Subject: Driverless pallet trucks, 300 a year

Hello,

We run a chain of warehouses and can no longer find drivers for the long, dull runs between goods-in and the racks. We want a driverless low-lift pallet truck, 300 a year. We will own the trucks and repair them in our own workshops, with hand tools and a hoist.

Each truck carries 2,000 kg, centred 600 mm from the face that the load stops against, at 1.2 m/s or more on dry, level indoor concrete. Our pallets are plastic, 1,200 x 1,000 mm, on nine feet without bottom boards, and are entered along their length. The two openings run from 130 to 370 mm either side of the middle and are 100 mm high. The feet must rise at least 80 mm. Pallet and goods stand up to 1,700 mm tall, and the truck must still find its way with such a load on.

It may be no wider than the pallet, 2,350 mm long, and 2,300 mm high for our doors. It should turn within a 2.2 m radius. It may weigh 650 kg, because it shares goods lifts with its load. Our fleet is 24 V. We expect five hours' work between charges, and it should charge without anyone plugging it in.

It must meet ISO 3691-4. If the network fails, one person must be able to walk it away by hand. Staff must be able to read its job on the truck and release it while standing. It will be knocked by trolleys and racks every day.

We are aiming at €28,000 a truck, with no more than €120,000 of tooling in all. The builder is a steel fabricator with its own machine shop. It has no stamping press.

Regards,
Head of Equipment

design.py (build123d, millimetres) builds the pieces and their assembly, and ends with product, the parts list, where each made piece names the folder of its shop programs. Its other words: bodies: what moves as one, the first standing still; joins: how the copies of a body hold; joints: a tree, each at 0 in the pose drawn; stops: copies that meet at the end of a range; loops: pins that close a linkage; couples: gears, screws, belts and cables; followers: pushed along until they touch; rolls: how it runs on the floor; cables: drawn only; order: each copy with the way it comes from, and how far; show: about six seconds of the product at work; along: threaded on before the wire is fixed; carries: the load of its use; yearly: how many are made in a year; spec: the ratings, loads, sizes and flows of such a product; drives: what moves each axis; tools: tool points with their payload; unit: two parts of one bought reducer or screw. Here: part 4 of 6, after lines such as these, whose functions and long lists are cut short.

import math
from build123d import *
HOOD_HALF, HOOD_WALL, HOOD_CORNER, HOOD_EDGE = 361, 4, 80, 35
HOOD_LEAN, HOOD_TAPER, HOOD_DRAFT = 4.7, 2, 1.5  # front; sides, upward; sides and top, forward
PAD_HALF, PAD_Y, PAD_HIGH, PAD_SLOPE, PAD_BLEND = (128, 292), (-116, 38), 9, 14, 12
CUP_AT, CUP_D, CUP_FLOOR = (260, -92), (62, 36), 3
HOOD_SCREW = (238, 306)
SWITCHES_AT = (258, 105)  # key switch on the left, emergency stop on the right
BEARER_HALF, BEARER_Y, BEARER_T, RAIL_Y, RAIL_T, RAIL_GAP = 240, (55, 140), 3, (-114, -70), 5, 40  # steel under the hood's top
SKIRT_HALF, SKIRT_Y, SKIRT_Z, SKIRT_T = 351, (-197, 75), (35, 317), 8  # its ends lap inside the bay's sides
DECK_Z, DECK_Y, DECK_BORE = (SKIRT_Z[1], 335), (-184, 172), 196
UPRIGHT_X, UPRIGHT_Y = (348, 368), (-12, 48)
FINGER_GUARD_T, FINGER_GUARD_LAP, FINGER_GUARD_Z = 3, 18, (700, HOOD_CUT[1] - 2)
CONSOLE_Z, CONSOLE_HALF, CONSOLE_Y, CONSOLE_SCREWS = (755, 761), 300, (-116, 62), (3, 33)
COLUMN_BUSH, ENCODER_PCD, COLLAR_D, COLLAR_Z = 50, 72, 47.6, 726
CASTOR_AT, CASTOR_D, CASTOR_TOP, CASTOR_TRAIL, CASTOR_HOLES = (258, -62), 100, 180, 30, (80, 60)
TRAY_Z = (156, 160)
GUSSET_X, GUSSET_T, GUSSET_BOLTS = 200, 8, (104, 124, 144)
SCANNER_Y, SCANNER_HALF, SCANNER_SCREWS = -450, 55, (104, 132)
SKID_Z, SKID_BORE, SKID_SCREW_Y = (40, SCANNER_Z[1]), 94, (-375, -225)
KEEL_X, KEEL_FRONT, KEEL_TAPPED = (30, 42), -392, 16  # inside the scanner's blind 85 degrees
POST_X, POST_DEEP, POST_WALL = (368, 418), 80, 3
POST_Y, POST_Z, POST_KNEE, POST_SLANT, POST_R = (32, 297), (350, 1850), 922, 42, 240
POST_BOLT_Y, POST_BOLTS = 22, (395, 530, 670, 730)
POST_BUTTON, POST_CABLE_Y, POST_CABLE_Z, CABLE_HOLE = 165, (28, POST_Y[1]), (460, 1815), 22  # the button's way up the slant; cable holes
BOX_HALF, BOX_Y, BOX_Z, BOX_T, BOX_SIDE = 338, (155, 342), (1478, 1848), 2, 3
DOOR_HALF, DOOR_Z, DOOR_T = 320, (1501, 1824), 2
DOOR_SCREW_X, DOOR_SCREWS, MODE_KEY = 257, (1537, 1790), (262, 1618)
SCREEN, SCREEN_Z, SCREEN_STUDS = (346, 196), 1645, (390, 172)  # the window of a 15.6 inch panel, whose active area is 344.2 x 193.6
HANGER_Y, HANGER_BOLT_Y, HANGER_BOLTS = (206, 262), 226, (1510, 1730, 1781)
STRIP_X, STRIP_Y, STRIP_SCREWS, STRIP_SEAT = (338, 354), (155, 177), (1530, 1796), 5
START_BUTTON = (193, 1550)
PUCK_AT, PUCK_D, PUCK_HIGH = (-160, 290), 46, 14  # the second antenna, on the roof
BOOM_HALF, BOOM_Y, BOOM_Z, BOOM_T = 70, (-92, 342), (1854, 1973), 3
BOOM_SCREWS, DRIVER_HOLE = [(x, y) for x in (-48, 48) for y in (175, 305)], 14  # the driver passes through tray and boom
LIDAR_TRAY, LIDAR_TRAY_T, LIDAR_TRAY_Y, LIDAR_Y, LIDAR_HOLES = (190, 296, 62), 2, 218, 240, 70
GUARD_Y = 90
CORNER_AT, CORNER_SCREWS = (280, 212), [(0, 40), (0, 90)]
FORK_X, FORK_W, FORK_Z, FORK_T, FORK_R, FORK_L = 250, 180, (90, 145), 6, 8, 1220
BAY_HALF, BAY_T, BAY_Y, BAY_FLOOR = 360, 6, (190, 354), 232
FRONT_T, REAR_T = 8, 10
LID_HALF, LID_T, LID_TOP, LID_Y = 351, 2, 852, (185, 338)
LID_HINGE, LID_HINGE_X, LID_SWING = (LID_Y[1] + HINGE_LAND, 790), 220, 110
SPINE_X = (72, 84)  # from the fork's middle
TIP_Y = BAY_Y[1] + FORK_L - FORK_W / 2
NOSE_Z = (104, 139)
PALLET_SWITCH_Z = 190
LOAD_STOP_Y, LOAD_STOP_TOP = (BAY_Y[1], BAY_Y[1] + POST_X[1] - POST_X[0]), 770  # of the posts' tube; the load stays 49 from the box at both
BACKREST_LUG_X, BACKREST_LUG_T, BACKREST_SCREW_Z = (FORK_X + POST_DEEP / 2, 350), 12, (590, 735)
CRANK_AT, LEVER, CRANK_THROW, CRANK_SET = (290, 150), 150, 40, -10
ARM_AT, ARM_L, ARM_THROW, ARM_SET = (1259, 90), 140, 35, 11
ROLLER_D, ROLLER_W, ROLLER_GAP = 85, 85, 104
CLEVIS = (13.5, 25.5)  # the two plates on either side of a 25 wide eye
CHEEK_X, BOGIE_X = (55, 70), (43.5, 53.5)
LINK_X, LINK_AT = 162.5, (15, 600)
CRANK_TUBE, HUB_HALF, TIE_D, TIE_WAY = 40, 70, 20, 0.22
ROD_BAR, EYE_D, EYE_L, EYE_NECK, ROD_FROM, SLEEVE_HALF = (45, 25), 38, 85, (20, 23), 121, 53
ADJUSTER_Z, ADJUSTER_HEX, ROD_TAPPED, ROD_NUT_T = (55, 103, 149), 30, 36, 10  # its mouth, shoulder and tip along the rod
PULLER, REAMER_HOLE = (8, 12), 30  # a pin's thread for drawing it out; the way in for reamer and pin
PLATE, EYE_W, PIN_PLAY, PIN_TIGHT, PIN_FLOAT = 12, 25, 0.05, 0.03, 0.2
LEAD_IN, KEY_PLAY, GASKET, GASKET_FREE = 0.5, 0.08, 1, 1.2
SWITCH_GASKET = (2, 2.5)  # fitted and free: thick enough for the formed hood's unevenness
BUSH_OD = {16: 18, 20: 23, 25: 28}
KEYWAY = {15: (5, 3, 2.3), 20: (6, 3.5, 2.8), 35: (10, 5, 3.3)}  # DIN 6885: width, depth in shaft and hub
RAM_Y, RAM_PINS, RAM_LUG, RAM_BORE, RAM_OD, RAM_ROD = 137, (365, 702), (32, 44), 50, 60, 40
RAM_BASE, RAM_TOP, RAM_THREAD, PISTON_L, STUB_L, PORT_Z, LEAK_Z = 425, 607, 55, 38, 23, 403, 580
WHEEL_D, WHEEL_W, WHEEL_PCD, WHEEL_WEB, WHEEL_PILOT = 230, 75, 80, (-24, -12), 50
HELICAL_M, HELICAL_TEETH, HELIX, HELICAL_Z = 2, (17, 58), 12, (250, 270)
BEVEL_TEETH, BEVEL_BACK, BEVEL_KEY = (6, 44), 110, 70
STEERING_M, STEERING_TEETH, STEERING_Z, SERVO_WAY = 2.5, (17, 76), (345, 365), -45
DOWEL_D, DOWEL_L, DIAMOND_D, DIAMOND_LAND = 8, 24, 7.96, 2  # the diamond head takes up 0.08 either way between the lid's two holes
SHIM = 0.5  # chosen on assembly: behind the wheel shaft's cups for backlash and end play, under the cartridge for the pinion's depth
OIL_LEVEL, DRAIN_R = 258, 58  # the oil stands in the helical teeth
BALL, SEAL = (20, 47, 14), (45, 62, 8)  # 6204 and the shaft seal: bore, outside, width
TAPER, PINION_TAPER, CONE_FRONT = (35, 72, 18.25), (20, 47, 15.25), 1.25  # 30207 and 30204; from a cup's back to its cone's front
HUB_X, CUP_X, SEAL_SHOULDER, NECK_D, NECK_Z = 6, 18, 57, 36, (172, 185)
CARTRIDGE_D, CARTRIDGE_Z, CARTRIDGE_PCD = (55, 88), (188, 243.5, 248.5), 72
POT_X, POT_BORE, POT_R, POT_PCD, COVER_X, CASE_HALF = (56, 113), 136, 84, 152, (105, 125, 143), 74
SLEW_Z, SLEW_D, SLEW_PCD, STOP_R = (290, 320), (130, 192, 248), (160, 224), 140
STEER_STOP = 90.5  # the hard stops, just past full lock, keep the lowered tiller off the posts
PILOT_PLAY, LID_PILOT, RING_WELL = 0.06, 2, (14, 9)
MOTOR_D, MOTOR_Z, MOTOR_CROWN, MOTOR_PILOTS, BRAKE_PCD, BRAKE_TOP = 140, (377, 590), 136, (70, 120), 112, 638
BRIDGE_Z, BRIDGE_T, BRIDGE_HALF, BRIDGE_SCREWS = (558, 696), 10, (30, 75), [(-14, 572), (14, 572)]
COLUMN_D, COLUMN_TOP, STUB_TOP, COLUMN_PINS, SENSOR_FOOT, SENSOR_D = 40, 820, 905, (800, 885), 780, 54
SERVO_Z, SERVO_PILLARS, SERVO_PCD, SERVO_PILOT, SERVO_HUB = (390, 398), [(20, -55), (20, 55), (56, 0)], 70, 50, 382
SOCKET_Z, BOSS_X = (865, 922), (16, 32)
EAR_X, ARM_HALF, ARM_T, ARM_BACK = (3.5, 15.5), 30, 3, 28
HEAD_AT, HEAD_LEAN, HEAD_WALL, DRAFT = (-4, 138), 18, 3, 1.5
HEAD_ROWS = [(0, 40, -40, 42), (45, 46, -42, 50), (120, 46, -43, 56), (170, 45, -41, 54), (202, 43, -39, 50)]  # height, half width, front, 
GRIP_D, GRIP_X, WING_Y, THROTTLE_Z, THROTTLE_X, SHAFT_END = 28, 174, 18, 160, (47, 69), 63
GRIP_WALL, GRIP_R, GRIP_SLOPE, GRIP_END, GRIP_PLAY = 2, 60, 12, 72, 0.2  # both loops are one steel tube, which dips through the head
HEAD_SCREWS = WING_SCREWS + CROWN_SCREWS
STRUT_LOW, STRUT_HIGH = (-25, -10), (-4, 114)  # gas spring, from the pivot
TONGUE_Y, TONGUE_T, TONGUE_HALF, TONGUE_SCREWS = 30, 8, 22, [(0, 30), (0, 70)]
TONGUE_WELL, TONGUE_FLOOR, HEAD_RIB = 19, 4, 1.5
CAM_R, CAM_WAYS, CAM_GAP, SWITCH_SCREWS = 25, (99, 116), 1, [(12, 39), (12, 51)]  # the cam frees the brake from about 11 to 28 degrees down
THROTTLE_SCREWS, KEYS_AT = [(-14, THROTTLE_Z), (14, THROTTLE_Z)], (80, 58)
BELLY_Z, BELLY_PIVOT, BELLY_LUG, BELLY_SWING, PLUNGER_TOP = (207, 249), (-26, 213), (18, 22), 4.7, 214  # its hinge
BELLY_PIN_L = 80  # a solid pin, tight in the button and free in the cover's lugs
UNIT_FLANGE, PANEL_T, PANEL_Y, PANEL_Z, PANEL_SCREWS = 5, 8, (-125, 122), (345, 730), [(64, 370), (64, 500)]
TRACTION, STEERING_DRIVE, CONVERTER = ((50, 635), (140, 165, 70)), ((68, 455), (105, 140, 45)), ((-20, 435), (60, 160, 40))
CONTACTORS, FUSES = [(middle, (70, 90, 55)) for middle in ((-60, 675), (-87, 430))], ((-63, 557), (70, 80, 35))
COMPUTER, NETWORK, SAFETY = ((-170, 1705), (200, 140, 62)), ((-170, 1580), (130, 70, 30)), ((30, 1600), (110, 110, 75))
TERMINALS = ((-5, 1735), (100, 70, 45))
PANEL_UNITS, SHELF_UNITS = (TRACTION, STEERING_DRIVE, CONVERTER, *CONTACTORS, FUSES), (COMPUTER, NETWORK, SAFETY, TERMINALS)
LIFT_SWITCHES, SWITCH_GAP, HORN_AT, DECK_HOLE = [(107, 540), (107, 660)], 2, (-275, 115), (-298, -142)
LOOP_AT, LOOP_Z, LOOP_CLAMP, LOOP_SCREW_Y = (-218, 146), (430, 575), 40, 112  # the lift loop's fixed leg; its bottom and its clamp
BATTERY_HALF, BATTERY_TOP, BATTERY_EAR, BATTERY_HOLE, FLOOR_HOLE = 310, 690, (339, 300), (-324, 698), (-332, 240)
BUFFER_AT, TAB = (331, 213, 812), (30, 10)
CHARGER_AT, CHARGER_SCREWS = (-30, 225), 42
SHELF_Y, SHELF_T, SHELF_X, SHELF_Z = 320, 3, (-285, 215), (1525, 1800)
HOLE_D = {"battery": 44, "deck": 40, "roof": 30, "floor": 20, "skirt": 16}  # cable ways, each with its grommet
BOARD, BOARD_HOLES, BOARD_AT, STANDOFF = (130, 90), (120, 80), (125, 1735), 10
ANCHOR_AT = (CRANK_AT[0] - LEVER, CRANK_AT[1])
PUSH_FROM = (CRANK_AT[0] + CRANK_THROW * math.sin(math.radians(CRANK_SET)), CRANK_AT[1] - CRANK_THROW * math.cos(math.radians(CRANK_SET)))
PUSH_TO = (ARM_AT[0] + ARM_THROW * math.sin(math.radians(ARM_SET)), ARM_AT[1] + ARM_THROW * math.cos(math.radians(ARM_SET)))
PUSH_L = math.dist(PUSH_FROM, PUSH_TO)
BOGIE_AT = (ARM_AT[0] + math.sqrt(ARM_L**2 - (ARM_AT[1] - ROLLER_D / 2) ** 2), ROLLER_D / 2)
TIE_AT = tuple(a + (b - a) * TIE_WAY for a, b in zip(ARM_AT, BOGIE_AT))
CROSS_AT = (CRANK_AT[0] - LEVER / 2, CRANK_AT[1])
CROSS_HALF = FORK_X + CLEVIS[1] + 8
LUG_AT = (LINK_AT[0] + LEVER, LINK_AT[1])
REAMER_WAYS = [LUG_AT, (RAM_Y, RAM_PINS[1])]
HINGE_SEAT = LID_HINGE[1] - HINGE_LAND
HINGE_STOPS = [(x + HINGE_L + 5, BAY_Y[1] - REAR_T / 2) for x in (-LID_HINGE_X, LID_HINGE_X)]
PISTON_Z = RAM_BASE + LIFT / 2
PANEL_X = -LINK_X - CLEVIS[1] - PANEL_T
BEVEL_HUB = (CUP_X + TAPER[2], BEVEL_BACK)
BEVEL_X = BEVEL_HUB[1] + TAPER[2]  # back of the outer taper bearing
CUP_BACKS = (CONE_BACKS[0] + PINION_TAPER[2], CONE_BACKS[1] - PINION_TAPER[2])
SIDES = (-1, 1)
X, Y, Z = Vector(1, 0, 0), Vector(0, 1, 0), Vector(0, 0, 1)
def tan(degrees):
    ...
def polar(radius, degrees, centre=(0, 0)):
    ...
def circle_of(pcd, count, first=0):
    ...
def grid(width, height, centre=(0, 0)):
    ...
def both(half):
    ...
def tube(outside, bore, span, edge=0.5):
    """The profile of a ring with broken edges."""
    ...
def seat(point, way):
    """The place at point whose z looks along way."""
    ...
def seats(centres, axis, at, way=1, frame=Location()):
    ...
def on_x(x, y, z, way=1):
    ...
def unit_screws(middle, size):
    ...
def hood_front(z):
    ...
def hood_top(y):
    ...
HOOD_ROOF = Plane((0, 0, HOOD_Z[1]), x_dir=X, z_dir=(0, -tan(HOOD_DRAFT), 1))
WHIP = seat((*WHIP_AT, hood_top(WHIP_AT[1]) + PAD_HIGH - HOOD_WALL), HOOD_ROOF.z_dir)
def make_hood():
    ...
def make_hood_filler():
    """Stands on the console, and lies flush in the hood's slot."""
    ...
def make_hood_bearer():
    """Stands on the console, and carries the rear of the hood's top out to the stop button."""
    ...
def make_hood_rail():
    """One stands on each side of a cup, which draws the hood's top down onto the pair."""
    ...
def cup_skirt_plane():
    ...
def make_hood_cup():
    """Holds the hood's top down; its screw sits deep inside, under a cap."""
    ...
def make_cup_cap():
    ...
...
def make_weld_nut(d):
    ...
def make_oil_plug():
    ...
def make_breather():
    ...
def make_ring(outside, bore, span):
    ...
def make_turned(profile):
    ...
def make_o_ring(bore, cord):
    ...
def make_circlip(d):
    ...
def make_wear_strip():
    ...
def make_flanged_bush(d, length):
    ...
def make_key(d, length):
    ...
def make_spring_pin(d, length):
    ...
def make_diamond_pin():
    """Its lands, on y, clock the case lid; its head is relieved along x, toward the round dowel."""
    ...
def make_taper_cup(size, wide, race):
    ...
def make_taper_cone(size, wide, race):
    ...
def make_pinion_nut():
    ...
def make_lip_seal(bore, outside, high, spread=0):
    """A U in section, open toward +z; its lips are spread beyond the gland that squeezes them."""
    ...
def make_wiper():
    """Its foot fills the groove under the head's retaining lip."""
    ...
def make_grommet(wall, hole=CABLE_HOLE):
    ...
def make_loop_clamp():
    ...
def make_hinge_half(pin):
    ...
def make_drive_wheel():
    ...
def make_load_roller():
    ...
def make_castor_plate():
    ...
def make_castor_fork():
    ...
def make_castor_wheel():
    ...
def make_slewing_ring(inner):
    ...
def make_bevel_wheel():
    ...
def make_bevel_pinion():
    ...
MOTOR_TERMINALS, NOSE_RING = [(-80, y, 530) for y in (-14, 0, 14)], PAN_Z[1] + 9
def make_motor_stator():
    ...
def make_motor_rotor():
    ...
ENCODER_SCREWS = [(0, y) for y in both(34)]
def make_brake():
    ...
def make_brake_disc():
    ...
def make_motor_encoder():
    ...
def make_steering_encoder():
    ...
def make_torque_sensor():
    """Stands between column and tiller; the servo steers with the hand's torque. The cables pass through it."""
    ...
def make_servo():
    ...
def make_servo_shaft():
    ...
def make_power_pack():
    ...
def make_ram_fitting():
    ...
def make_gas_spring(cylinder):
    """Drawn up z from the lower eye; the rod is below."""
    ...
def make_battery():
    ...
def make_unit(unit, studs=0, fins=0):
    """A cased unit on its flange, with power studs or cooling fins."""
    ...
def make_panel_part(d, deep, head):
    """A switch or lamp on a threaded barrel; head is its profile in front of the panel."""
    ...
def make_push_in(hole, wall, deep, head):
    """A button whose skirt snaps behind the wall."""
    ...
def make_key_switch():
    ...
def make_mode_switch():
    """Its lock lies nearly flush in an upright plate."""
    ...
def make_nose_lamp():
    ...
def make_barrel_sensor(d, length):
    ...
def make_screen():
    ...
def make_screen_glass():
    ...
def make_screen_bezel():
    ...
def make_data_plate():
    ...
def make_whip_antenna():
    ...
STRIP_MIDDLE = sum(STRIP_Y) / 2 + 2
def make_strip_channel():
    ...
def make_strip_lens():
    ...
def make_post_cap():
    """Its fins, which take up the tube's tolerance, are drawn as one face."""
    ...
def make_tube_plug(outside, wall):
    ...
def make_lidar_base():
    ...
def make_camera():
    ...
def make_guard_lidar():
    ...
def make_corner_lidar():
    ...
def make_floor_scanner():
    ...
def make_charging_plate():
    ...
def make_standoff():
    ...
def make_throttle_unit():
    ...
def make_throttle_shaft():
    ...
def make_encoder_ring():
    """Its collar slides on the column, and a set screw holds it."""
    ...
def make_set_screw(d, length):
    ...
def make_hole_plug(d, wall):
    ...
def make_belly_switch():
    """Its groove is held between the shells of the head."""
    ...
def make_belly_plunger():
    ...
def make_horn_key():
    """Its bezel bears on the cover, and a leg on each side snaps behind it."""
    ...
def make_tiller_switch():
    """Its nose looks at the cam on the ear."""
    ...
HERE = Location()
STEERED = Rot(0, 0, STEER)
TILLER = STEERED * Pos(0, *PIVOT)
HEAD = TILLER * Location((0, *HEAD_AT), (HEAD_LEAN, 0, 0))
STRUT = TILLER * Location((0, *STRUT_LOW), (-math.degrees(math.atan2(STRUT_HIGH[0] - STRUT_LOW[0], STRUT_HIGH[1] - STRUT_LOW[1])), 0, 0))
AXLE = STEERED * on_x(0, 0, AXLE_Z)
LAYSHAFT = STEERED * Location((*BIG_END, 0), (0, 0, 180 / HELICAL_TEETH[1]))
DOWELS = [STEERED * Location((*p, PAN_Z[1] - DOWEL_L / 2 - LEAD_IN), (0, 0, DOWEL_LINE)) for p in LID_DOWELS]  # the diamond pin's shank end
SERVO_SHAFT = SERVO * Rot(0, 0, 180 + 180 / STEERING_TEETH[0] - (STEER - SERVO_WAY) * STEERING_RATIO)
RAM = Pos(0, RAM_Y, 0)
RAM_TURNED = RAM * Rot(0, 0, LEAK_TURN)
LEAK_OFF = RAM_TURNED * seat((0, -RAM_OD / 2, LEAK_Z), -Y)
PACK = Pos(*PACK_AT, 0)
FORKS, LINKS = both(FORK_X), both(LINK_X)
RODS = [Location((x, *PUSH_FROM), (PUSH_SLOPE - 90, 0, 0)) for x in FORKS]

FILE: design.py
ROLLERS = [on_x(x, BOGIE_AT[0] + dy, BOGIE_AT[1]) for x in FORKS for dy in both(ROLLER_GAP / 2)]
CASTORS = [Pos(s * CASTOR_AT[0], CASTOR_AT[1], 0) for s in SIDES]
CORNERS = [Location((s * CORNER_AT[0], CORNER_AT[1], BOX_Z[1]), (0, 0, 90 - 90 * s)) for s in SIDES]
STRIPS = [Location((s * STRIP_X[0], STRIP_MIDDLE, 0)) * (HERE if s > 0 else Location((0, 0, sum(STRIP_SCREWS)), (0, 180, 0))) for s in SIDES]
PANEL = Plane((PANEL_X, 0, 0), x_dir=-Y, z_dir=-X).location
SHELF = Plane((0, SHELF_Y, 0), x_dir=X, z_dir=-Y).location
SCREEN_PLACE = Plane((0, BOX_Y[0], SCREEN_Z), x_dir=X, z_dir=-Y).location
LIDAR = Pos(0, LIDAR_Y, BOOM_Z[1] + 2)
GUARD = Location((0, GUARD_Y, BOX_Z[1]), (180, 0, 0))
CHARGER = on_x(-SKIRT_HALF, *CHARGER_AT, -1)
BELLY = HEAD * Pos(0, 0, HEAD_ROWS[-1][0])
HOOD_SWITCHES = [(HOOD_ROOF.offset(PAD_HIGH + SWITCH_GASKET[0]).location * Pos(s * SWITCHES_AT[0], SWITCHES_AT[1] + PAD_HIGH * tan(HOOD_DRAFT), 0)) for s in SIDES]
MODE_SWITCH = Plane((MODE_KEY[0], BOX_Y[0] - DOOR_T, MODE_KEY[1]), x_dir=X, z_dir=-Y).location
START = on_x(BOX_HALF, *START_BUTTON)
LAMPS = [Plane((x, BOOM_Y[0], z), x_dir=X, z_dir=-Y).location for x, z in NOSE_LAMPS]
HOOD_SCREWS = [(s * HOOD_SCREW[0], HOOD_SCREW[1]) for s in SIDES]
TAPERS = [AXLE * Pos(0, 0, CUP_X), AXLE * Location((0, 0, BEVEL_X), (180, 0, 0))]
CARTRIDGE = STEERED * Pos(*BIG_END)
PINION_TAPERS = [CARTRIDGE * Location((0, 0, z), (tip, 0, 0)) for z, tip in zip(CUP_BACKS, (180, 0))]
WHEEL_BEARING, PINION_BEARING = (TAPER, 15, (29, 32.7)), (PINION_TAPER, 12, (18.7, 21.5))  # with the cup's width and the radii of its race
STOP_WAY = STEER_STOP + 2 * math.degrees(math.asin(9 / STOP_R))
TABS = [*[(s * BUFFER_AT[0], *BUFFER_AT[1:]) for s in SIDES], *[(s * BATTERY_EAR[0], BATTERY_EAR[1], BATTERY_TOP) for s in SIDES]]

# Pins: diameter, grip, places
LINK_PIN = 20, 2 * CLEVIS[1], [on_x(x, *at) for xs, at in ((FORKS, ANCHOR_AT), (LINKS, LINK_AT), (LINKS, LUG_AT)) for x in xs]
CRANK_PIN = 25, 2 * SPINE_X[1], [on_x(x, *CRANK_AT) for x in FORKS]
ARM_PIN = 25, 2 * SPINE_X[1], [on_x(x, *ARM_AT) for x in FORKS]
EYE_PIN = 25, 2 * CLEVIS[1], [on_x(x, *PUSH_FROM) for x in FORKS]

CHEEK_PIN = 16, 2 * CHEEK_X[1], [on_x(x, *BOGIE_AT) for x in FORKS]
ROD_PINS = [on_x(s * FORK_X, *PUSH_TO, -s) for s in SIDES]
RAM_PIN = 25, 2 * RAM_LUG[1], [on_x(0, RAM_Y, z) for z in RAM_PINS]
TILLER_PIN = 16, 2 * BOSS_X[1], [TILLER * on_x(0, 0, 0)]
EAR_PIN = 6, 2 * EAR_X[1], [TILLER * on_x(0, *STRUT_LOW)]
STRUT_PIN = 6, 2 * ARM_HALF, [TILLER * on_x(0, *STRUT_HIGH)]


def at(places, piece):
    return [place * piece for place in places]


def beside(middles, span):
    """Plates on both sides of each middle."""
    return [Pos(x + s * sum(span) / 2, 0, 0) for x in middles for s in SIDES]


def ends(places, half, way=1):
    """Both ends of each pin or tube, looking outward, or inward."""
    return [place * Location((0, 0, s * half), (90 - 90 * s * way, 0, 0)) for place in places for s in SIDES]


def pins(d, grip, places, tight=True, outward=()):
    """The tight seats look toward the truck's middle, but for those pins that go in from outside."""
    return at([place * Rot(180 * ((place.position.X > 1) != (k in outward)), 0, 0) for k, place in enumerate(places, 1)], make_pin(d, grip, tight))


def clips(d, grip, places):
    return at(ends(places, grip / 2 + PIN_FLOAT + 0.05), make_circlip(d))


def sideways(centres, half, way=1, frame=HERE):
    return [place for s in SIDES for place in seats(centres, "X", s * half, s * way, frame)]


def keyed(shaft, d, middle, length):
    return shaft * on_x(d / 2 - KEYWAY[d][1], 0, middle) * make_key(d, length)


def centred(places, length):
    return [place * Pos(0, 0, -length / 2) for place in places]


def on_panel(panel, units):
    return [panel * Pos(*p, UNIT_FLANGE) for unit in units for p in unit_screws(*unit)]


if __name__ == "__main__":
    link_bush, large_washer = make_ring(BUSH_OD[20], 20, (0, EYE_W)), make_ring(18, 6.4, (0, 1.6))
    inner_ring, outer_ring = make_ring(28.6, BALL[0], (0, BALL[2])), make_ring(BALL[1], 28.7, (0, BALL[2]))
    assembly = Compound(children=[
        HERE * make_deck(),  # Deck-1
        HERE * make_skirt(),  # Skirt-1
        HERE * make_bulkhead(),  # Bulkhead-1
        *at([Pos(x, 0, 0) for x in FORKS], make_web()),  # Web
        *at(beside([0], UPRIGHT_X), make_upright()),  # Upright
        *at(beside([0], (UPRIGHT_X[0] - FINGER_GUARD_T, UPRIGHT_X[0])), make_finger_guard()),  # Finger guard
        *at(beside(LINKS, CLEVIS), make_tower_plate()),  # Tower plate
        HERE * make_pump_brace(),  # Pump brace-1
        *at(beside([0], RAM_LUG), make_ram_lug()),  # Ram lug
        *at([CASTORS[0] * Rot(0, 0, 180), CASTORS[1]], make_castor_seat()),  # Castor seat
        *at([Pos(*polar(STOP_R, s * STOP_WAY), 0) for s in SIDES], make_steering_stop()),  # Steering stop
        *at(centred(LINK_PIN[2][:2], EYE_W), link_bush),  # Web bush
        Pos(*DECK_HOLE, DECK_Z[1]) * make_grommet(DECK_Z[1] - DECK_Z[0], HOLE_D["deck"]),  # Deck grommet-1
        seat((0, SKIRT_Y[0], TRAY_Z[0] - 20), -Y) * make_grommet(SKIRT_T, HOLE_D["skirt"]),  # Skirt grommet-1
        *at(CASTORS, make_castor_plate()),  # Castor plate
        *at(CASTORS, make_castor_fork()),  # Castor fork
        *at([c * on_x(0, CASTOR_TRAIL, CASTOR_D / 2) for c in CASTORS], make_castor_wheel()),  # Castor wheel
        *at([p for c in CASTORS for p in seats(grid(*CASTOR_HOLES), "Z", CASTOR_TOP - 6, -1, c)], make_cap_screw(8, 16)),  # Castor screw
        HERE * make_console(),  # Console-1
        HERE * make_hood_filler(),  # Hood filler-1
        HERE * make_hood_bearer(),  # Hood bearer-1
        WHIP * make_whip_antenna(),  # Whip antenna-1
        *at(beside(both(CUP_AT[0]), (RAIL_GAP / 2, RAIL_GAP / 2 + RAIL_T)), make_hood_rail()),  # Hood rail
        *at(seats(CONSOLE_BOLTS, "Z", CONSOLE_Z[1]), make_cap_screw(8, 20)),  # Console screw
        HERE * make_column_bush(),  # Column bush-1
        HERE * make_steering_encoder(),  # Steering encoder-1
        STEERED * make_encoder_ring(),  # Encoder ring-1
        *at(seats([(0, COLLAR_Z)], "Y", -COLUMN_D / 2 - 5, -1, STEERED), make_set_screw(4, 5)),  # Collar screw
        *at(seats(circle_of(ENCODER_PCD, 3), "Z", CONSOLE_Z[1]), make_cap_screw(4, 12)),  # Steering encoder screw
        HERE * make_bumper_band(),  # Bumper band-1
        HERE * make_bumper_tray(),  # Bumper tray-1
        HERE * make_bumper_gusset(-1),  # Left gusset-1
        HERE * make_bumper_gusset(1),  # Right gusset-1
        HERE * make_scanner_bracket(),  # Scanner bracket-1
        HERE * make_scanner_cage(),  # Scanner cage-1
        *at(beside([0], KEEL_X), make_skid_keel()),  # Skid keel
        HERE * make_scanner_skid(),  # Scanner skid-1
        *at(seats(SKID_SCREWS, "Z", SKID_Z[0], -1), make_sunk_screw(6, 25)),  # Skid screw
        *at(seats([(s * (GUSSET_X + 28), z) for s in SIDES for z in GUSSET_BOLTS], "Y", SKIRT_Y[0] - GUSSET_T, -1), make_cap_screw(8, 16)),  # Bumper screw
        Pos(0, SCANNER_Y, 0) * make_floor_scanner(),  # Floor scanner-1
        *at(sideways([(SCANNER_Y, z) for z in SCANNER_SCREWS], SCANNER_HALF + 3), make_cap_screw(5, 10)),  # Scanner screw
        CHARGER * make_charging_plate(),  # Charging plate-1
        *at(seats([(0, y) for y in both(CHARGER_SCREWS)], "Z", 8, 1, CHARGER), make_button_screw(6, 16)),  # Charging plate screw
        HERE * make_hood(),  # Hood-1
        *at(seats(HOOD_SCREWS, "Y", SKIRT_Y[0], -1), make_ring(14, 7, (0, 2))),  # Hood pad
        *at(seats(HOOD_SCREWS, "Y", hood_front(HOOD_SCREW[1] - 4), -1), make_ring(12, 6.4, (0, 1.5))),  # Hood washer
        *at(seats(HOOD_SCREWS, "Y", hood_front(HOOD_SCREW[1] - 4) - 1.5, -1), make_button_screw(6, 16)),  # Hood screw
        *at([Pos(s * CUP_AT[0], CUP_AT[1], CONSOLE_Z[1]) for s in SIDES], make_hood_cup()),  # Hood cup
        *at([Pos(s * CUP_AT[0], CUP_AT[1], CONSOLE_Z[1] + CUP_FLOOR) for s in SIDES], large_washer),  # Cup washer
        *at([Pos(s * CUP_AT[0], CUP_AT[1], CONSOLE_Z[1] + CUP_FLOOR + 1.6) for s in SIDES], make_cap_screw(6, 12)),  # Cup screw
        *at([Pos(s * CUP_AT[0], CUP_AT[1], hood_top(CUP_AT[1]) + GASKET + 9) for s in SIDES], make_cup_cap()),  # Cup cap
        *at([Pos(s * CUP_AT[0], CUP_AT[1], CONSOLE_Z[1]) * cup_skirt_plane().location for s in SIDES], make_ring(CUP_D[0], CUP_D[1] + 2, (-GASKET_FREE, 0))),  # Cup gasket
        *at(HOOD_SWITCHES, make_ring(29, 22, (-SWITCH_GASKET[1], 0))),  # Switch gasket
        HOOD_SWITCHES[0] * make_key_switch(),  # Key switch-1
        HOOD_SWITCHES[1] * make_panel_part(22, 40, [(14.5, 0), (14.5, 11), (9, 11), (9, 24), (22, 28), (22, 39, 7)]),  # Emergency stop-1
        *at([p * Pos(0, 0, -SWITCH_GASKET[0] - HOOD_WALL - 6) for p in HOOD_SWITCHES], make_nut(22, 27, 6)),  # Hood switch nut

        STEERED * make_gear_case(),  # Gear case-1
        *at(TAPERS, make_taper_cup(*WHEEL_BEARING)),  # Taper cup
        *at(TAPERS, make_taper_cone(*WHEEL_BEARING)),  # Taper cone
        *at(TAPERS, make_ring(TAPER[1] - 0.1, 56, (-SHIM, 0))),  # Cup shim
        AXLE * Pos(0, 0, HUB_X) * make_lip_seal(*SEAL, 0.45),  # Shaft seal-1
        AXLE * make_wheel_shaft(),  # Wheel shaft-1
        keyed(AXLE, 35, sum(BEVEL_HUB) / 2, BEVEL_KEY),  # Bevel key-1
        AXLE * make_bevel_wheel(),  # Bevel wheel-1
        AXLE * Pos(0, 0, BEVEL_X - CONE_FRONT) * make_circlip(35),  # Wheel shaft clip-1
        AXLE * make_case_cover(),  # Case cover-1
        AXLE * Pos(0, 0, COVER_X[0] + 4) * make_o_ring(131, 3),  # Cover O-ring-1
        *at(seats(COVER_SCREWS, "Z", COVER_X[1], 1, AXLE), make_cap_screw(8, 25)),  # Cover screw
        *at([AXLE * Pos(DRAIN_R, 0, COVER_X[1]), STEERED * on_x(PAN_END - 1, 0, OIL_LEVEL)], make_oil_plug()),  # Oil plug
        AXLE * make_drive_wheel(),  # Drive wheel-1
        *at(seats(circle_of(WHEEL_PCD, 5), "Z", WHEEL_WEB[0], -1, AXLE), make_cap_screw(10, 25)),  # Wheel bolt
        LAYSHAFT * make_bevel_pinion(),  # Bevel pinion-1
        *at(PINION_TAPERS, make_taper_cone(*PINION_BEARING)),  # Pinion inner ring
        *at(PINION_TAPERS, make_taper_cup(*PINION_BEARING)),  # Pinion outer ring
        LAYSHAFT * make_inner_spacer(),  # Inner spacer-1
        CARTRIDGE * make_pinion_cartridge(),  # Pinion cartridge-1
        *at(seats(CARTRIDGE_SCREWS, "Z", CARTRIDGE_Z[2], 1, CARTRIDGE), make_sunk_screw(6, 20)),  # Cartridge screw
        CARTRIDGE * make_pinion_shim(),  # Pinion shim-1
        keyed(LAYSHAFT, 20, HELICAL_Z[1] - 13, 20),  # Helical key-1
        LAYSHAFT * make_helical_wheel(),  # Helical wheel-1
        LAYSHAFT * Pos(0, 0, HELICAL_Z[1]) * make_pinion_nut(),  # Pinion nut-1
        STEERED * make_case_lid(),  # Case lid-1
        STEERED * BREATHER * make_breather(),  # Breather-1
        DOWELS[0] * make_turned(tube(DOWEL_D, 0, (0, DOWEL_L), 0.8)),  # Lid dowel-1
        DOWELS[1] * make_diamond_pin(),  # Diamond pin-1
        *at(seats(LID_SCREWS, "Z", SLEW_Z[0], 1, STEERED), make_sunk_screw(8, 30)),  # Lid screw
        STEERED * Pos(STOP_R, 0, SLEW_Z[0]) * make_cap_screw(10, 12),  # Stop screw-1
        STEERED * make_slewing_ring(True),  # Slewing inner ring-1
        HERE * make_slewing_ring(False),  # Slewing outer ring-1
        *at(seats(SLEW_OUTER, "Z", DECK_Z[1]), make_cap_screw(8, 40)),  # Slewing screw
        STEERED * make_ring_gear(),  # Ring gear-1
        *at(seats(SLEW_INNER, "Z", STEERING_Z[1] - RING_WELL[1], 1, STEERED), make_cap_screw(8, 80)),  # Ring gear screw
        STEERED * make_motor_stator(),  # Traction motor-1
        STEERED * make_motor_rotor(),  # Traction rotor-1
        Pos(0, 0, NOSE_RING) * make_o_ring(66, 2),  # Motor O-ring-1
        keyed(STEERED, 15, sum(HELICAL_Z) / 2, 16),  # Motor key-1
        STEERED * make_motor_pinion(),  # Motor pinion-1
        STEERED * Pos(0, 0, HELICAL_Z[0] - 1) * make_circlip(15),  # Motor clip-1
        *at(seats(MOTOR_SCREWS, "Z", MOTOR_Z[0], 1, STEERED), make_cap_screw(8, 25)),  # Motor screw
        keyed(STEERED, 20, MOTOR_Z[1] + 11, 20),  # Brake key-1
        STEERED * make_brake_disc(),  # Brake disc-1
        STEERED * make_brake(),  # Brake-1
        *at(seats(circle_of(BRAKE_PCD, 3), "Z", BRAKE_TOP, 1, STEERED), make_cap_screw(6, 55)),  # Brake screw
        STEERED * make_motor_encoder(),  # Motor encoder-1
        *at(seats(ENCODER_SCREWS, "Z", BRAKE_TOP + 3, 1, STEERED), make_cap_screw(4, 10)),  # Motor encoder screw
        STEERED * make_bridge(),  # Bridge-1
        *at([p for s in SIDES for p in seats(BRIDGE_SCREWS, "Y", s * BRIDGE_HALF[1], s, STEERED)], make_cap_screw(6, 20)),  # Bridge screw
        STEERED * make_column(),  # Column-1
        STEERED * make_torque_sensor(),  # Torque sensor-1
        STEERED * make_socket(),  # Socket-1
        *at([STEERED * on_x(0, 0, z) for z in COLUMN_PINS], make_spring_pin(8, 50)),  # Column pin
        Location((0, 0, BRIDGE_Z[1] - BRIDGE_T), (180, 0, 0)) * make_turned([(14.5, 2, 1), (20, 2), (20, 0), (16.2, 0), (16.2, -10), (14.5, -11)]),  # Bridge grommet-1
        STEERED * make_boot(),  # Boot-1
        SERVO * make_servo_plate(),  # Servo plate-1
        *at([Pos(*p, 0) for p in PILLARS], make_servo_pillar()),  # Servo pillar
        *at(seats(PILLARS, "Z", SERVO_Z[1]), make_cap_screw(8, 80)),  # Pillar screw
        SERVO * make_servo(),  # Steering servo-1
        *at(seats(circle_of(SERVO_PCD, 4, 45), "Z", SERVO_Z[0], -1, SERVO), make_cap_screw(6, 16)),  # Servo screw
        SERVO_SHAFT * make_servo_shaft(),  # Servo shaft-1
        keyed(SERVO_SHAFT, 20, (STEERING_Z[0] + SERVO_HUB) / 2, 28),  # Servo key-1
        SERVO_SHAFT * make_steering_pinion(),  # Steering pinion-1
        SERVO_SHAFT * Pos(0, 0, STEERING_Z[0] - 1.2) * make_circlip(20),  # Servo clip-1

        *at([TILLER * p for p in beside([0], EAR_X)], make_ear()),  # Ear
        TILLER * make_arm_half(-1),  # Left arm half-1
        TILLER * make_arm_half(1),  # Right arm half-1
        TILLER * make_tiller_front(),  # Tiller front-1
        TILLER * make_tiller_tongue(),  # Tiller tongue-1
        HEAD * make_grip(),  # Grip-1
        *at(sideways([(0, THROTTLE_Z)], GRIP_END, -1, HEAD), make_tube_plug(GRIP_D, GRIP_WALL)),  # Grip plug
        *at(ends(TILLER_PIN[2], 0), make_pivot_boss()),  # Pivot boss
        *at(ends(TILLER_PIN[2], BOSS_X[0]), make_ring(22, 16, (0, BOSS_X[1] - BOSS_X[0]))),  # Pivot bush
        *pins(*TILLER_PIN, tight=False),  # Tiller pin
        *clips(*TILLER_PIN),  # Tiller pin clip
        STRUT * make_gas_spring(False),  # Gas spring rod-1
        STRUT * make_gas_spring(True),  # Gas spring tube-1
        *pins(*EAR_PIN),  # Ear pin
        *clips(*EAR_PIN),  # Ear pin clip
        *pins(*STRUT_PIN, tight=False),  # Strut pin
        *clips(*STRUT_PIN),  # Strut pin clip
        *at(ends(STRUT_PIN[2], 3.5), make_ring(10, 6.2, (0, 23))),  # Strut spacer
        TILLER * make_tiller_switch(),  # Tiller switch-1
        *at(seats(SWITCH_SCREWS, "Y", ARM_BACK, 1, TILLER), make_cap_screw(3, 16)),  # Tiller switch screw
        HEAD * make_tiller_head(),  # Tiller head-1
        *at(seats(TONGUE_SCREWS, "Y", TONGUE_Y + TONGUE_FLOOR, 1, HEAD), large_washer),  # Tongue washer
        *at(seats(TONGUE_SCREWS, "Y", TONGUE_Y + TONGUE_FLOOR + 1.6, 1, HEAD), make_cap_screw(6, 16)),  # Tongue screw
        HEAD * make_head_cover(),  # Head cover-1
        *at(seats(HEAD_SCREWS, "Y", -HEAD_WALL, -1, HEAD), make_tapping_screw()),  # Head screw
        HEAD * make_throttle_unit(),  # Throttle unit-1
        HEAD * Pos(0, 0, THROTTLE_Z) * make_throttle_shaft(),  # Throttle shaft-1
        *at([HEAD * Location((0, 0, THROTTLE_Z), (0, 0, turn)) for turn in (180, 0)], make_throttle()),  # Throttle
        *at(sideways([(0, THROTTLE_Z)], SHAFT_END + 2.5, 1, HEAD), make_cap_screw(3, 8)),  # Wing screw
        *at(seats(THROTTLE_SCREWS, "Y", 19, 1, HEAD), make_cap_screw(4, 10)),  # Throttle screw
        BELLY * make_belly_switch(),  # Belly switch-1
        BELLY * make_belly_plunger(),  # Belly plunger-1
        HEAD * make_belly_button(),  # Belly button-1
        HEAD * on_x(-BELLY_PIN_L / 2, *BELLY_PIVOT) * make_turned(tube(4, 0, (0, BELLY_PIN_L), 0.4)),  # Belly pin-1
        HEAD * make_horn_key(),  # Horn key-1
        *at(seats([(s * KEYS_AT[0], KEYS_AT[1]) for s in SIDES], "Y", WING_Y, 1, HEAD), make_push_in(12.4, HEAD_WALL, 11, [(8, 0), (8, 4, 2)])),  # Lift key

        HERE * make_bay_front(),  # Bay front-1
        HERE * make_bay_rear(),  # Bay rear-1
        *at([Pos(x, 0, 0) for x in (-BAY_HALF, BAY_HALF - BAY_T)], make_bay_side()),  # Bay side
        *at(sideways(REAMER_WAYS, BAY_HALF), make_hole_plug(REAMER_HOLE, BAY_T)),  # Bay plug
        *at([Pos(*p) for p in TABS], make_bay_tab()),  # Bay tab
        *at(beside(FORKS, SPINE_X), make_spine()),  # Spine
        *at([Pos(x, 0, 0) for x in FORKS], make_fork()),  # Fork
        *at([Pos(x, 0, 0) for x in FORKS], make_fork_tip()),  # Fork tip
        *at([Pos(x, 0, 0) for x in FORKS], make_fork_nose()),  # Fork nose
        *at([Pos(x, 0, 0) for x in FORKS], make_load_stop()),  # Load stop
        *at([Location((x, sum(LOAD_STOP_Y) / 2, LOAD_STOP_TOP), (0, 0, 90)) for x in FORKS], make_post_cap()),  # Load stop cap
        *at(beside([0], BACKREST_LUG_X), make_backrest_lug()),  # Backrest lug
        HERE * make_backrest(),  # Backrest-1
        *at(seats(BACKREST_SCREWS, "Y", LOAD_STOP_Y[1]), make_sunk_screw(8, 30)),  # Backrest screw
        *at(beside([0], RAM_LUG), make_ram_cheek()),  # Ram cheek
        HERE * make_head_plate(),  # Head plate-1
        HERE * make_ram_doubler(),  # Ram doubler-1
        *at(beside(LINKS, CLEVIS), make_link_lug()),  # Link lug
        HERE * make_lid(),  # Lid-1
        *at([Pos(x, 0, 0) for x in (-LID_HALF, LID_HALF - LID_T)], make_lid_end()),  # Lid end
        *at([on_x(x, *LID_HINGE) for x in both(LID_HINGE_X)], make_hinge_half(True)),  # Hinge pin half
        *at([on_x(x, *LID_HINGE, -1) * Rot(0, 0, -90) for x in both(LID_HINGE_X)], make_hinge_half(False)),  # Hinge socket half
        *at(seats(HINGE_STOPS, "Z", HINGE_SEAT), make_cap_screw(5, 10)),  # Hinge stop screw
        *at([Pos(*p) for p in TABS[:2]], make_panel_part(8, 10, [(15, 0), (15, 30)])),  # Lid buffer
        HERE * make_battery(),  # Battery-1
        seat((BATTERY_HOLE[0], BAY_Y[0], BATTERY_HOLE[1]), -Y) * make_grommet(FRONT_T, HOLE_D["battery"]),  # Battery grommet-1
        Pos(*FLOOR_HOLE, BAY_FLOOR + FRONT_T) * make_grommet(FRONT_T, HOLE_D["floor"]),  # Floor grommet-1
        *at([Pos(x, y, z + 5) for x, y, z in TABS[2:4]], make_cap_screw(8, 16)),  # Battery screw
        *at(seats([(x, sum(NOSE_Z) / 2) for x in FORKS], "Y", TIP_Y + FORK_W / 2 - 1), make_barrel_sensor(12, 40)),  # Tip photocell
        *at(seats([(x, sum(NOSE_Z) / 2) for x in FORKS], "Y", TIP_Y + math.sqrt((FORK_W / 2 - FORK_T) ** 2 - (17 / 2) ** 2), -1), make_nut(12, 17, 4)),  # Photocell nut
        seat((0, BAY_Y[1], PALLET_SWITCH_Z), Y) * make_barrel_sensor(18, 50),  # Pallet switch-1
        seat((0, BAY_Y[1] - REAR_T, PALLET_SWITCH_Z), -Y) * make_nut(18, 24, 4),  # Pallet switch nut-1

        *at(beside(FORKS, CLEVIS), make_crank_plate()),  # Crank plate
        *at(CRANK_PIN[2], make_crank_hub()),  # Crank hub
        on_x(0, *CROSS_AT) * make_cross_tube(),  # Cross tube-1
        *at(ends([on_x(0, *CROSS_AT)], CROSS_HALF), make_tube_plug(CRANK_TUBE, 5)),  # Tube plug
        *at(ends(CRANK_PIN[2], HUB_HALF), make_flanged_bush(25, 21.5)),  # Crank bush
        *pins(*CRANK_PIN),  # Crank pin
        *clips(*CRANK_PIN),  # Crank pin clip
        *at([Pos(x, 0, 0) for x in LINKS], make_upper_link()),  # Upper link
        *at(centred(LINK_PIN[2][2:], EYE_W), link_bush),  # Link bush
        *pins(*LINK_PIN, outward=(5, 6)),  # Link pin
        *clips(*LINK_PIN),  # Link pin clip
        *at(RODS, make_rod_eye()),  # Rod eye
        *at(centred(EYE_PIN[2], EYE_W), make_ring(BUSH_OD[25], 25, (0, EYE_W))),  # Eye bush
        *at([p * Pos(0, 0, ADJUSTER_Z[0] - ROD_NUT_T) for p in RODS], make_nut(20, 30, ROD_NUT_T)),  # Rod nut
        *at(RODS, make_rod_adjuster()),  # Rod adjuster
        *at([p * Pos(0, 0, ROD_FROM - ROD_NUT_T) for p in RODS], make_nut(20, 30, ROD_NUT_T)),  # Adjuster nut
        *at(RODS, make_push_rod()),  # Push rod
        *at([p * on_x(0, 0, PUSH_L) for p in RODS], make_rod_sleeve()),  # Rod sleeve
        *at(ends([on_x(x, *PUSH_TO) for x in FORKS], SLEEVE_HALF), make_flanged_bush(25, 21.5)),  # Sleeve bush

        *at(ROD_PINS, make_rod_pin()),  # Rod pin
        *pins(*EYE_PIN),  # Eye pin
        *clips(*EYE_PIN),  # Eye pin clip
        *pins(*CHEEK_PIN),  # Cheek pin
        *clips(*CHEEK_PIN),  # Cheek pin clip
        *at(beside(FORKS, CHEEK_X), make_arm_cheek()),  # Arm cheek
        *at([on_x(x, *TIE_AT) for x in FORKS], make_arm_tie()),  # Arm tie
        *at(ends(ARM_PIN[2], CHEEK_X[1]), make_flanged_bush(25, 16.5)),  # Arm bush
        *pins(*ARM_PIN),  # Arm pin
        *clips(*ARM_PIN),  # Arm pin clip
        *at(ends(CHEEK_PIN[2], BOGIE_X[1]), make_flanged_bush(16, 12)),  # Bogie bush
        *at([p * Pos(0, *BOGIE_AT) for p in beside(FORKS, BOGIE_X)], make_bogie_plate()),  # Bogie plate
        *at(ROLLERS, make_roller_axle()),  # Roller axle
        *at([Pos(p.position) for p in ends(ROLLERS, sum(BOGIE_X) / 2)], make_spring_pin(5, 28)),  # Axle pin
        *at(ends(ROLLERS, ROLLER_W / 2), make_ring(28, 20, (0, 1))),  # Roller shim
        *at(ROLLERS, make_load_roller()),  # Load roller
        *at(ends(ROLLERS, ROLLER_W / 2, -1), inner_ring),  # Roller inner ring
        *at(ends(ROLLERS, ROLLER_W / 2, -1), outer_ring),  # Roller outer ring

        RAM * make_ram_base(),  # Ram base-1
        RAM_TURNED * make_ram_barrel(),  # Ram barrel-1
        RAM * make_ram_head(),  # Ram head-1
        RAM * make_ram_rod(),  # Ram rod-1
        RAM * make_piston(),  # Piston-1
        RAM * Location((0, 0, PISTON_Z + 11.5), (180, 0, 0)) * make_lip_seal(RAM_ROD, RAM_BORE, 7, 0.4),  # Piston seal-1
        RAM * make_wear_strip(),  # Wear strip-1
        RAM * Location((0, 0, RAM_TOP + 10), (180, 0, 0)) * make_lip_seal(RAM_ROD, RAM_BORE, 7, 0.4),  # Rod seal-1
        RAM * Pos(0, 0, WIPER_Z[0]) * make_wiper(),  # Wiper-1
        RAM * Pos(0, 0, RAM_STOP + 2.9) * make_o_ring(48, 2),  # Head O-ring-1
        RAM * on_x(RAM_OD / 2, 0, PORT_Z) * make_ram_fitting(),  # Ram fitting-1
        LEAK_OFF * make_turned([(1, -3.5), (2.5, -3.5), (2.5, 0), (4.5, 0), (4.5, 8), (1, 8)]),  # Leak-off fitting-1
        *pins(*RAM_PIN),  # Ram pin
        *clips(*RAM_PIN),  # Ram pin clip
        PACK * make_power_pack(),  # Power pack-1
        *at(seats(PACK_BOLTS, "Y", UPRIGHT_Y[0] + 8), make_cap_screw(8, 20)),  # Pack screw

        HERE * make_electric_panel(),  # Electric panel-1
        *at(seats(PANEL_SCREWS, "X", PANEL_X, -1), make_cap_screw(8, 16)),  # Panel screw
        PANEL * Pos(*TRACTION[0]) * make_unit(TRACTION, 5),  # Traction controller-1
        PANEL * Pos(*STEERING_DRIVE[0]) * make_unit(STEERING_DRIVE, 3),  # Steering controller-1
        PANEL * Pos(*CONVERTER[0]) * make_unit(CONVERTER, 0, 2),  # Converter-1
        *at([PANEL * Pos(*middle) for middle, _ in CONTACTORS], make_unit(CONTACTORS[0], 2)),  # Contactor
        PANEL * Pos(*FUSES[0]) * make_unit(FUSES, 3),  # Fuse holder-1
        *at(on_panel(PANEL, PANEL_UNITS), make_cap_screw(5, 12)),  # Unit screw
        *at(seats(LIFT_SWITCHES, "X", -LINK_X - EYE_W / 2 - SWITCH_GAP), make_barrel_sensor(12, 35)),  # Lift switch
        *at(seats(LIFT_SWITCHES, "X", PANEL_X, -1), make_nut(12, 17, 4)),  # Lift switch nut
        HERE * make_loop_clamp(),  # Loop clamp-1
        on_x(PANEL_X - 2, LOOP_SCREW_Y, LOOP_Z[1], -1) * make_cap_screw(5, 10),  # Loop clamp screw-1
        Pos(*HORN_AT, DECK_Z[1]) * make_panel_part(8, 14, [(12, 0), (12, 6), (24, 6), (24, 22), (36, 26), (36, 36, 3)]),  # Horn-1

        HERE * make_post(-1),  # Left post-1
        HERE * make_post(1),  # Right post-1
        *at(sideways([(POST_BOLT_Y, z) for z in POST_BOLTS], POST_X[0] + POST_WALL), make_cap_screw(10, 20)),  # Post screw
        *at(sideways([(POST_BOLT_Y, z) for z in POST_BOLTS], POST_X[1]), make_hole_plug(18, POST_WALL)),  # Post plug
        *at([Location((s * sum(POST_X) / 2, y, z), (tip, 0, 0)) for y, z, tip in zip(POST_Y, POST_Z, (180, 0)) for s in SIDES], make_post_cap()),  # Post cap
        *at([seat(post_button(s), POST_SLANT_OUT) for s in SIDES], make_push_in(22.5, POST_WALL, 30, [(14, 0), (14, 4), (10, 4), (10, 7, 2)])),  # Pause button
        *at(sideways(list(zip(POST_CABLE_Y, POST_CABLE_Z)), POST_X[0], -1), make_grommet(POST_WALL)),  # Post grommet
        HERE * make_box_hanger(-1),  # Left hanger-1
        HERE * make_box_hanger(1),  # Right hanger-1
        HERE * make_box_shell(),  # Box shell-1
        Pos(-BOX_HALF, 0, 0) * make_box_side(False),  # Left box side-1
        Pos(BOX_HALF - BOX_SIDE, 0, 0) * make_box_side(True),  # Right box side-1
        HERE * make_box_frame(),  # Box frame-1
        HERE * make_equipment_shelf(),  # Equipment shelf-1
        *at(seats(SHELF_SCREWS, "Y", SHELF_Y + SHELF_T) + seats([(DOOR_SCREW_X, z) for z in DOOR_SCREWS], "Y", BOX_Y[0] + BOX_SIDE), make_weld_nut(5)),  # Weld nut
        *at(sideways([(HANGER_BOLT_Y, z) for z in HANGER_BOLTS], BOX_HALF + 4), make_button_screw(8, 16)),  # Hanger screw
        *at(sideways([(HANGER_BOLT_Y, z) for z in HANGER_BOLTS], BOX_HALF - BOX_SIDE, -1), make_weld_nut(8)),  # Hanger nut
        *at(STRIPS, make_strip_channel()),  # Light strip
        *at(STRIPS, make_strip_lens()),  # Light strip lens
        *at(sideways([(STRIP_MIDDLE, z) for z in STRIP_SCREWS], STRIP_X[0] + STRIP_SEAT), make_cap_screw(4, 10)),  # Strip screw
        *at(sideways([(POST_CABLE_Y[1], POST_CABLE_Z[1])], BOX_HALF), make_grommet(BOX_SIDE)),  # Box grommet
        *at(seats(CORNER_CABLES, "Z", BOX_Z[1]), make_grommet(BOX_T, CORNER_HOLE)),  # Roof grommet
        Pos(0, LIDAR_Y, BOX_Z[1]) * make_grommet(BOX_T, HOLE_D["roof"]),  # Boom grommet-1
        Pos(*PUCK_AT, BOX_Z[1]) * make_panel_part(12, 12, [(PUCK_D / 2, 0), (PUCK_D / 2 - 2, PUCK_HIGH, 6)]),  # Roof antenna-1
        Pos(*PUCK_AT, BOX_Z[1] - BOX_T - 3) * make_nut(12, 16, 3),  # Antenna nut-1
        START * make_push_in(16.2, BOX_SIDE, 26, [(9.5, 0), (9.5, 3, 1)]),  # Start button-1
        SHELF * Pos(*COMPUTER[0]) * make_unit(COMPUTER, 0, 12),  # Computer-1
        SHELF * Pos(*NETWORK[0]) * make_unit(NETWORK),  # Network switch-1
        SHELF * Pos(*SAFETY[0]) * make_unit(SAFETY),  # Safety controller-1
        SHELF * Pos(*TERMINALS[0]) * make_unit(TERMINALS),  # Fuse block-1
        *at(on_panel(SHELF, SHELF_UNITS), make_cap_screw(5, 12)),  # Shelf screw
        *at(seats(grid(*BOARD_HOLES, BOARD_AT), "Z", 0, 1, SHELF), make_standoff()),  # Standoff
        SHELF * Pos(*BOARD_AT, STANDOFF) * make_io_board(),  # IO board-1
        *at(seats(grid(*BOARD_HOLES, BOARD_AT), "Z", STANDOFF + 1.6, 1, SHELF), make_cap_screw(3, 6)),  # Board screw
        HERE * make_door(),  # Door-1
        HERE * make_door_hook(),  # Door hook-1
        *at(seats([(DOOR_SCREW_X, z) for z in DOOR_SCREWS], "Y", BOX_Y[0] - DOOR_T, -1), make_ring(25, 5.3, (0, 2))),  # Door washer
        *at(seats([(DOOR_SCREW_X, z) for z in DOOR_SCREWS], "Y", BOX_Y[0] - DOOR_T - 2, -1), make_button_screw(5, 12)),  # Door screw
        SCREEN_PLACE * make_screen(),  # Screen-1
        SCREEN_PLACE * make_screen_glass(),  # Screen glass-1
        SCREEN_PLACE * make_screen_bezel(),  # Screen bezel-1
        HERE * make_data_plate(),  # Data plate-1
        *at(seats(grid(*SCREEN_STUDS), "Z", 0, -1, SCREEN_PLACE), make_turned([(0, 0), (3.75, 0), (3.75, 1), (3, 1), (3, 12), (0, 12)])),  # Screen stud
        *at(seats(grid(*SCREEN_STUDS), "Z", -3, -1, SCREEN_PLACE), make_nut(6, 10, 5.2)),  # Screen nut
        MODE_SWITCH * make_mode_switch(),  # Mode switch-1
        MODE_SWITCH * Pos(0, 0, -DOOR_T - 6) * make_nut(22, 27, 6),  # Mode switch nut-1
        HERE * make_boom(),  # Boom-1
        HERE * make_boom_foot(),  # Boom foot-1
        HERE * make_boom_nose(),  # Boom nose-1
        *at(seats(BOOM_SCREWS, "Z", BOOM_Z[0]), make_cap_screw(6, 16)),  # Boom screw
        *at(seats(BOOM_SCREWS, "Z", BOX_Z[1] - BOX_T, -1), make_weld_nut(6)),  # Boom nut
        *at(LAMPS, make_nose_lamp()),  # Nose lamp
        *at([p * Pos(0, 0, -BOOM_T - 3) for p in LAMPS], make_nut(12, 16, 3)),  # Lamp nut
        CAMERA_PLACE * make_camera(),  # Depth camera-1
        *at(sideways(CAMERA_SCREWS, BOOM_HALF), make_button_screw(4, 10)),  # Camera screw
        GUARD * make_guard_lidar(),  # Obstacle lidar-1
        *at(seats(GUARD_SCREWS, "Z", BOX_Z[1] - 6, -1), make_cap_screw(4, 12)),  # Obstacle lidar screw
        Pos(0, LIDAR_TRAY_Y, BOOM_Z[1]) * make_lidar_tray(),  # Lidar tray-1
        LIDAR * make_lidar_base(),  # Navigation lidar-1
        LIDAR * make_turned([(0, 62), (35, 62), (35, 112, 4), (0, 112)]),  # Lidar head-1
        *at(seats(grid(LIDAR_HOLES, LIDAR_HOLES, (0, LIDAR_Y)), "Z", BOOM_Z[1] - BOOM_T, -1), make_cap_screw(5, 12)),  # Lidar screw
        *at(CORNERS, make_corner_bracket()),  # Corner bracket
        *at(CORNERS, make_corner_lidar()),  # Corner lidar
        *at([p for c in CORNERS for p in seats(CORNER_SCREWS, "X", -4, -1, c)], make_cap_screw(4, 10)),  # Corner lidar screw
        *at(seats(corner_screws(-1) + corner_screws(1), "Z", BOX_Z[1] + 4), make_cap_screw(5, 12)),  # Corner screw
        *at(seats(corner_screws(-1) + corner_screws(1), "Z", BOX_Z[1] - BOX_T, -1), make_weld_nut(5)),  # Corner nut
    ])

# The product. In lists of copies, "Web*2" stands for Web-1 and Web-2, "Clip-5..8" for four of them, and "Deck" for Deck-1.


def copies(text):
    found = []
    for item in text.split(", "):
        name, _, numbers = item.replace("*", "-1..").rpartition("-")
        first, _, last = numbers.partition("..")
        found += [f"{name}-{k}" for k in range(int(first), int(last or first) + 1)] if first.isdigit() else [f"{item}-1"]
    return found


def share(text, k):
    """The left (0) or right (1) half of each run of copies."""
    runs = [copies(item) for item in text.split(", ")]
    return ", ".join(name for run in runs for name in run[k * len(run) // 2:(k + 1) * len(run) // 2])


def join(kind, pieces, onto):
    """Deals the pieces out evenly over those that they are joined to."""
    many, few = copies(pieces), copies(onto)
    return [[name, few[k * len(few) // len(many)], kind] for k, name in enumerate(many)]


def spot(frame, x=0, y=0, z=0):
    return [round(v, 3) for v in (frame * Pos(x, y, z)).position]


def way(frame, direction):
    return [round(v, 6) for v in (frame * Pos(direction)).position - frame.position]


def put(names, direction=None, travel=40, frame=HERE, **more):
    step = {"put": [names] if names[0] == "@" else copies(names)}
    return step | ({"from": way(frame, direction), "travel": travel} if direction else {}) | more


def put_ends(name, count, travel, inward=False, frame=HERE, first=1):
    """Copies that come in turn from the left and from the right."""
    return [put(", ".join(f"{name}-{first + k}" for k in range(odd, count, 2)), X * (s * (-1 if inward else 1)), travel, frame) for odd, s in enumerate(SIDES)]


def put_sides(text, travel, inward=False):
    return [put(share(text, k), X * (s * (-1 if inward else 1)), travel) for k, s in enumerate(SIDES)]


def pinned(name, number, direction, travel, frame=HERE):
    return [put(f"{name}-{number}", direction, travel, frame), *put_ends(f"{name} clip", 2, 6, frame=frame, first=2 * number - 1)]


def group(name, *steps):
    return {"group": name, "steps": list(steps)}


def made(material, finish, names, **more):
    return {name: {"folder": name.lower().replace(" ", "_"), "material": material, "finish": finish, **more} for name in names.split(", ")}


def bought(what, names, material=None, finish=None, grams=None, threads=None, **more):
    entry = {"bought": what, "material": material, "finish": finish, "grams": grams, "threads": threads, **more}
    return {name: {key: value for key, value in entry.items() if value} for name in names.split(", ")}


def thread(male, d, pitch, start, end):
    return [{"male": male, "d": d, "pitch": pitch, "from": list(start), "to": list(end)}]


def barrel(d, pitch, deep):
    return thread(True, d, pitch, (0, 0, -deep), (0, 0, 0))


def bore(d, pitch, high):
    return thread(False, d, pitch, (0, 0, 0), (0, 0, high))


def tapped(d, centres, axis, span):
    pitch = {3: 0.5, 4: 0.7, 5: 0.8, 6: 1, 8: 1.25}[d]
    return [t for a, b in zip(*(seats(centres, axis, end) for end in span)) for t in thread(False, d, pitch, spot(a), spot(b))]


def hinge(name, on, moves, frame, axis=X, span=None, **more):
    return {"name": name, "type": "hinge", "on": on, "moves": moves, "at": spot(frame), "axis": way(frame, axis), **({"range": span} if span else {}), **more}


def loop(first, second, frame, axis=X):
    return {"between": [first, second], "at": spot(frame), "axis": way(frame, axis)}
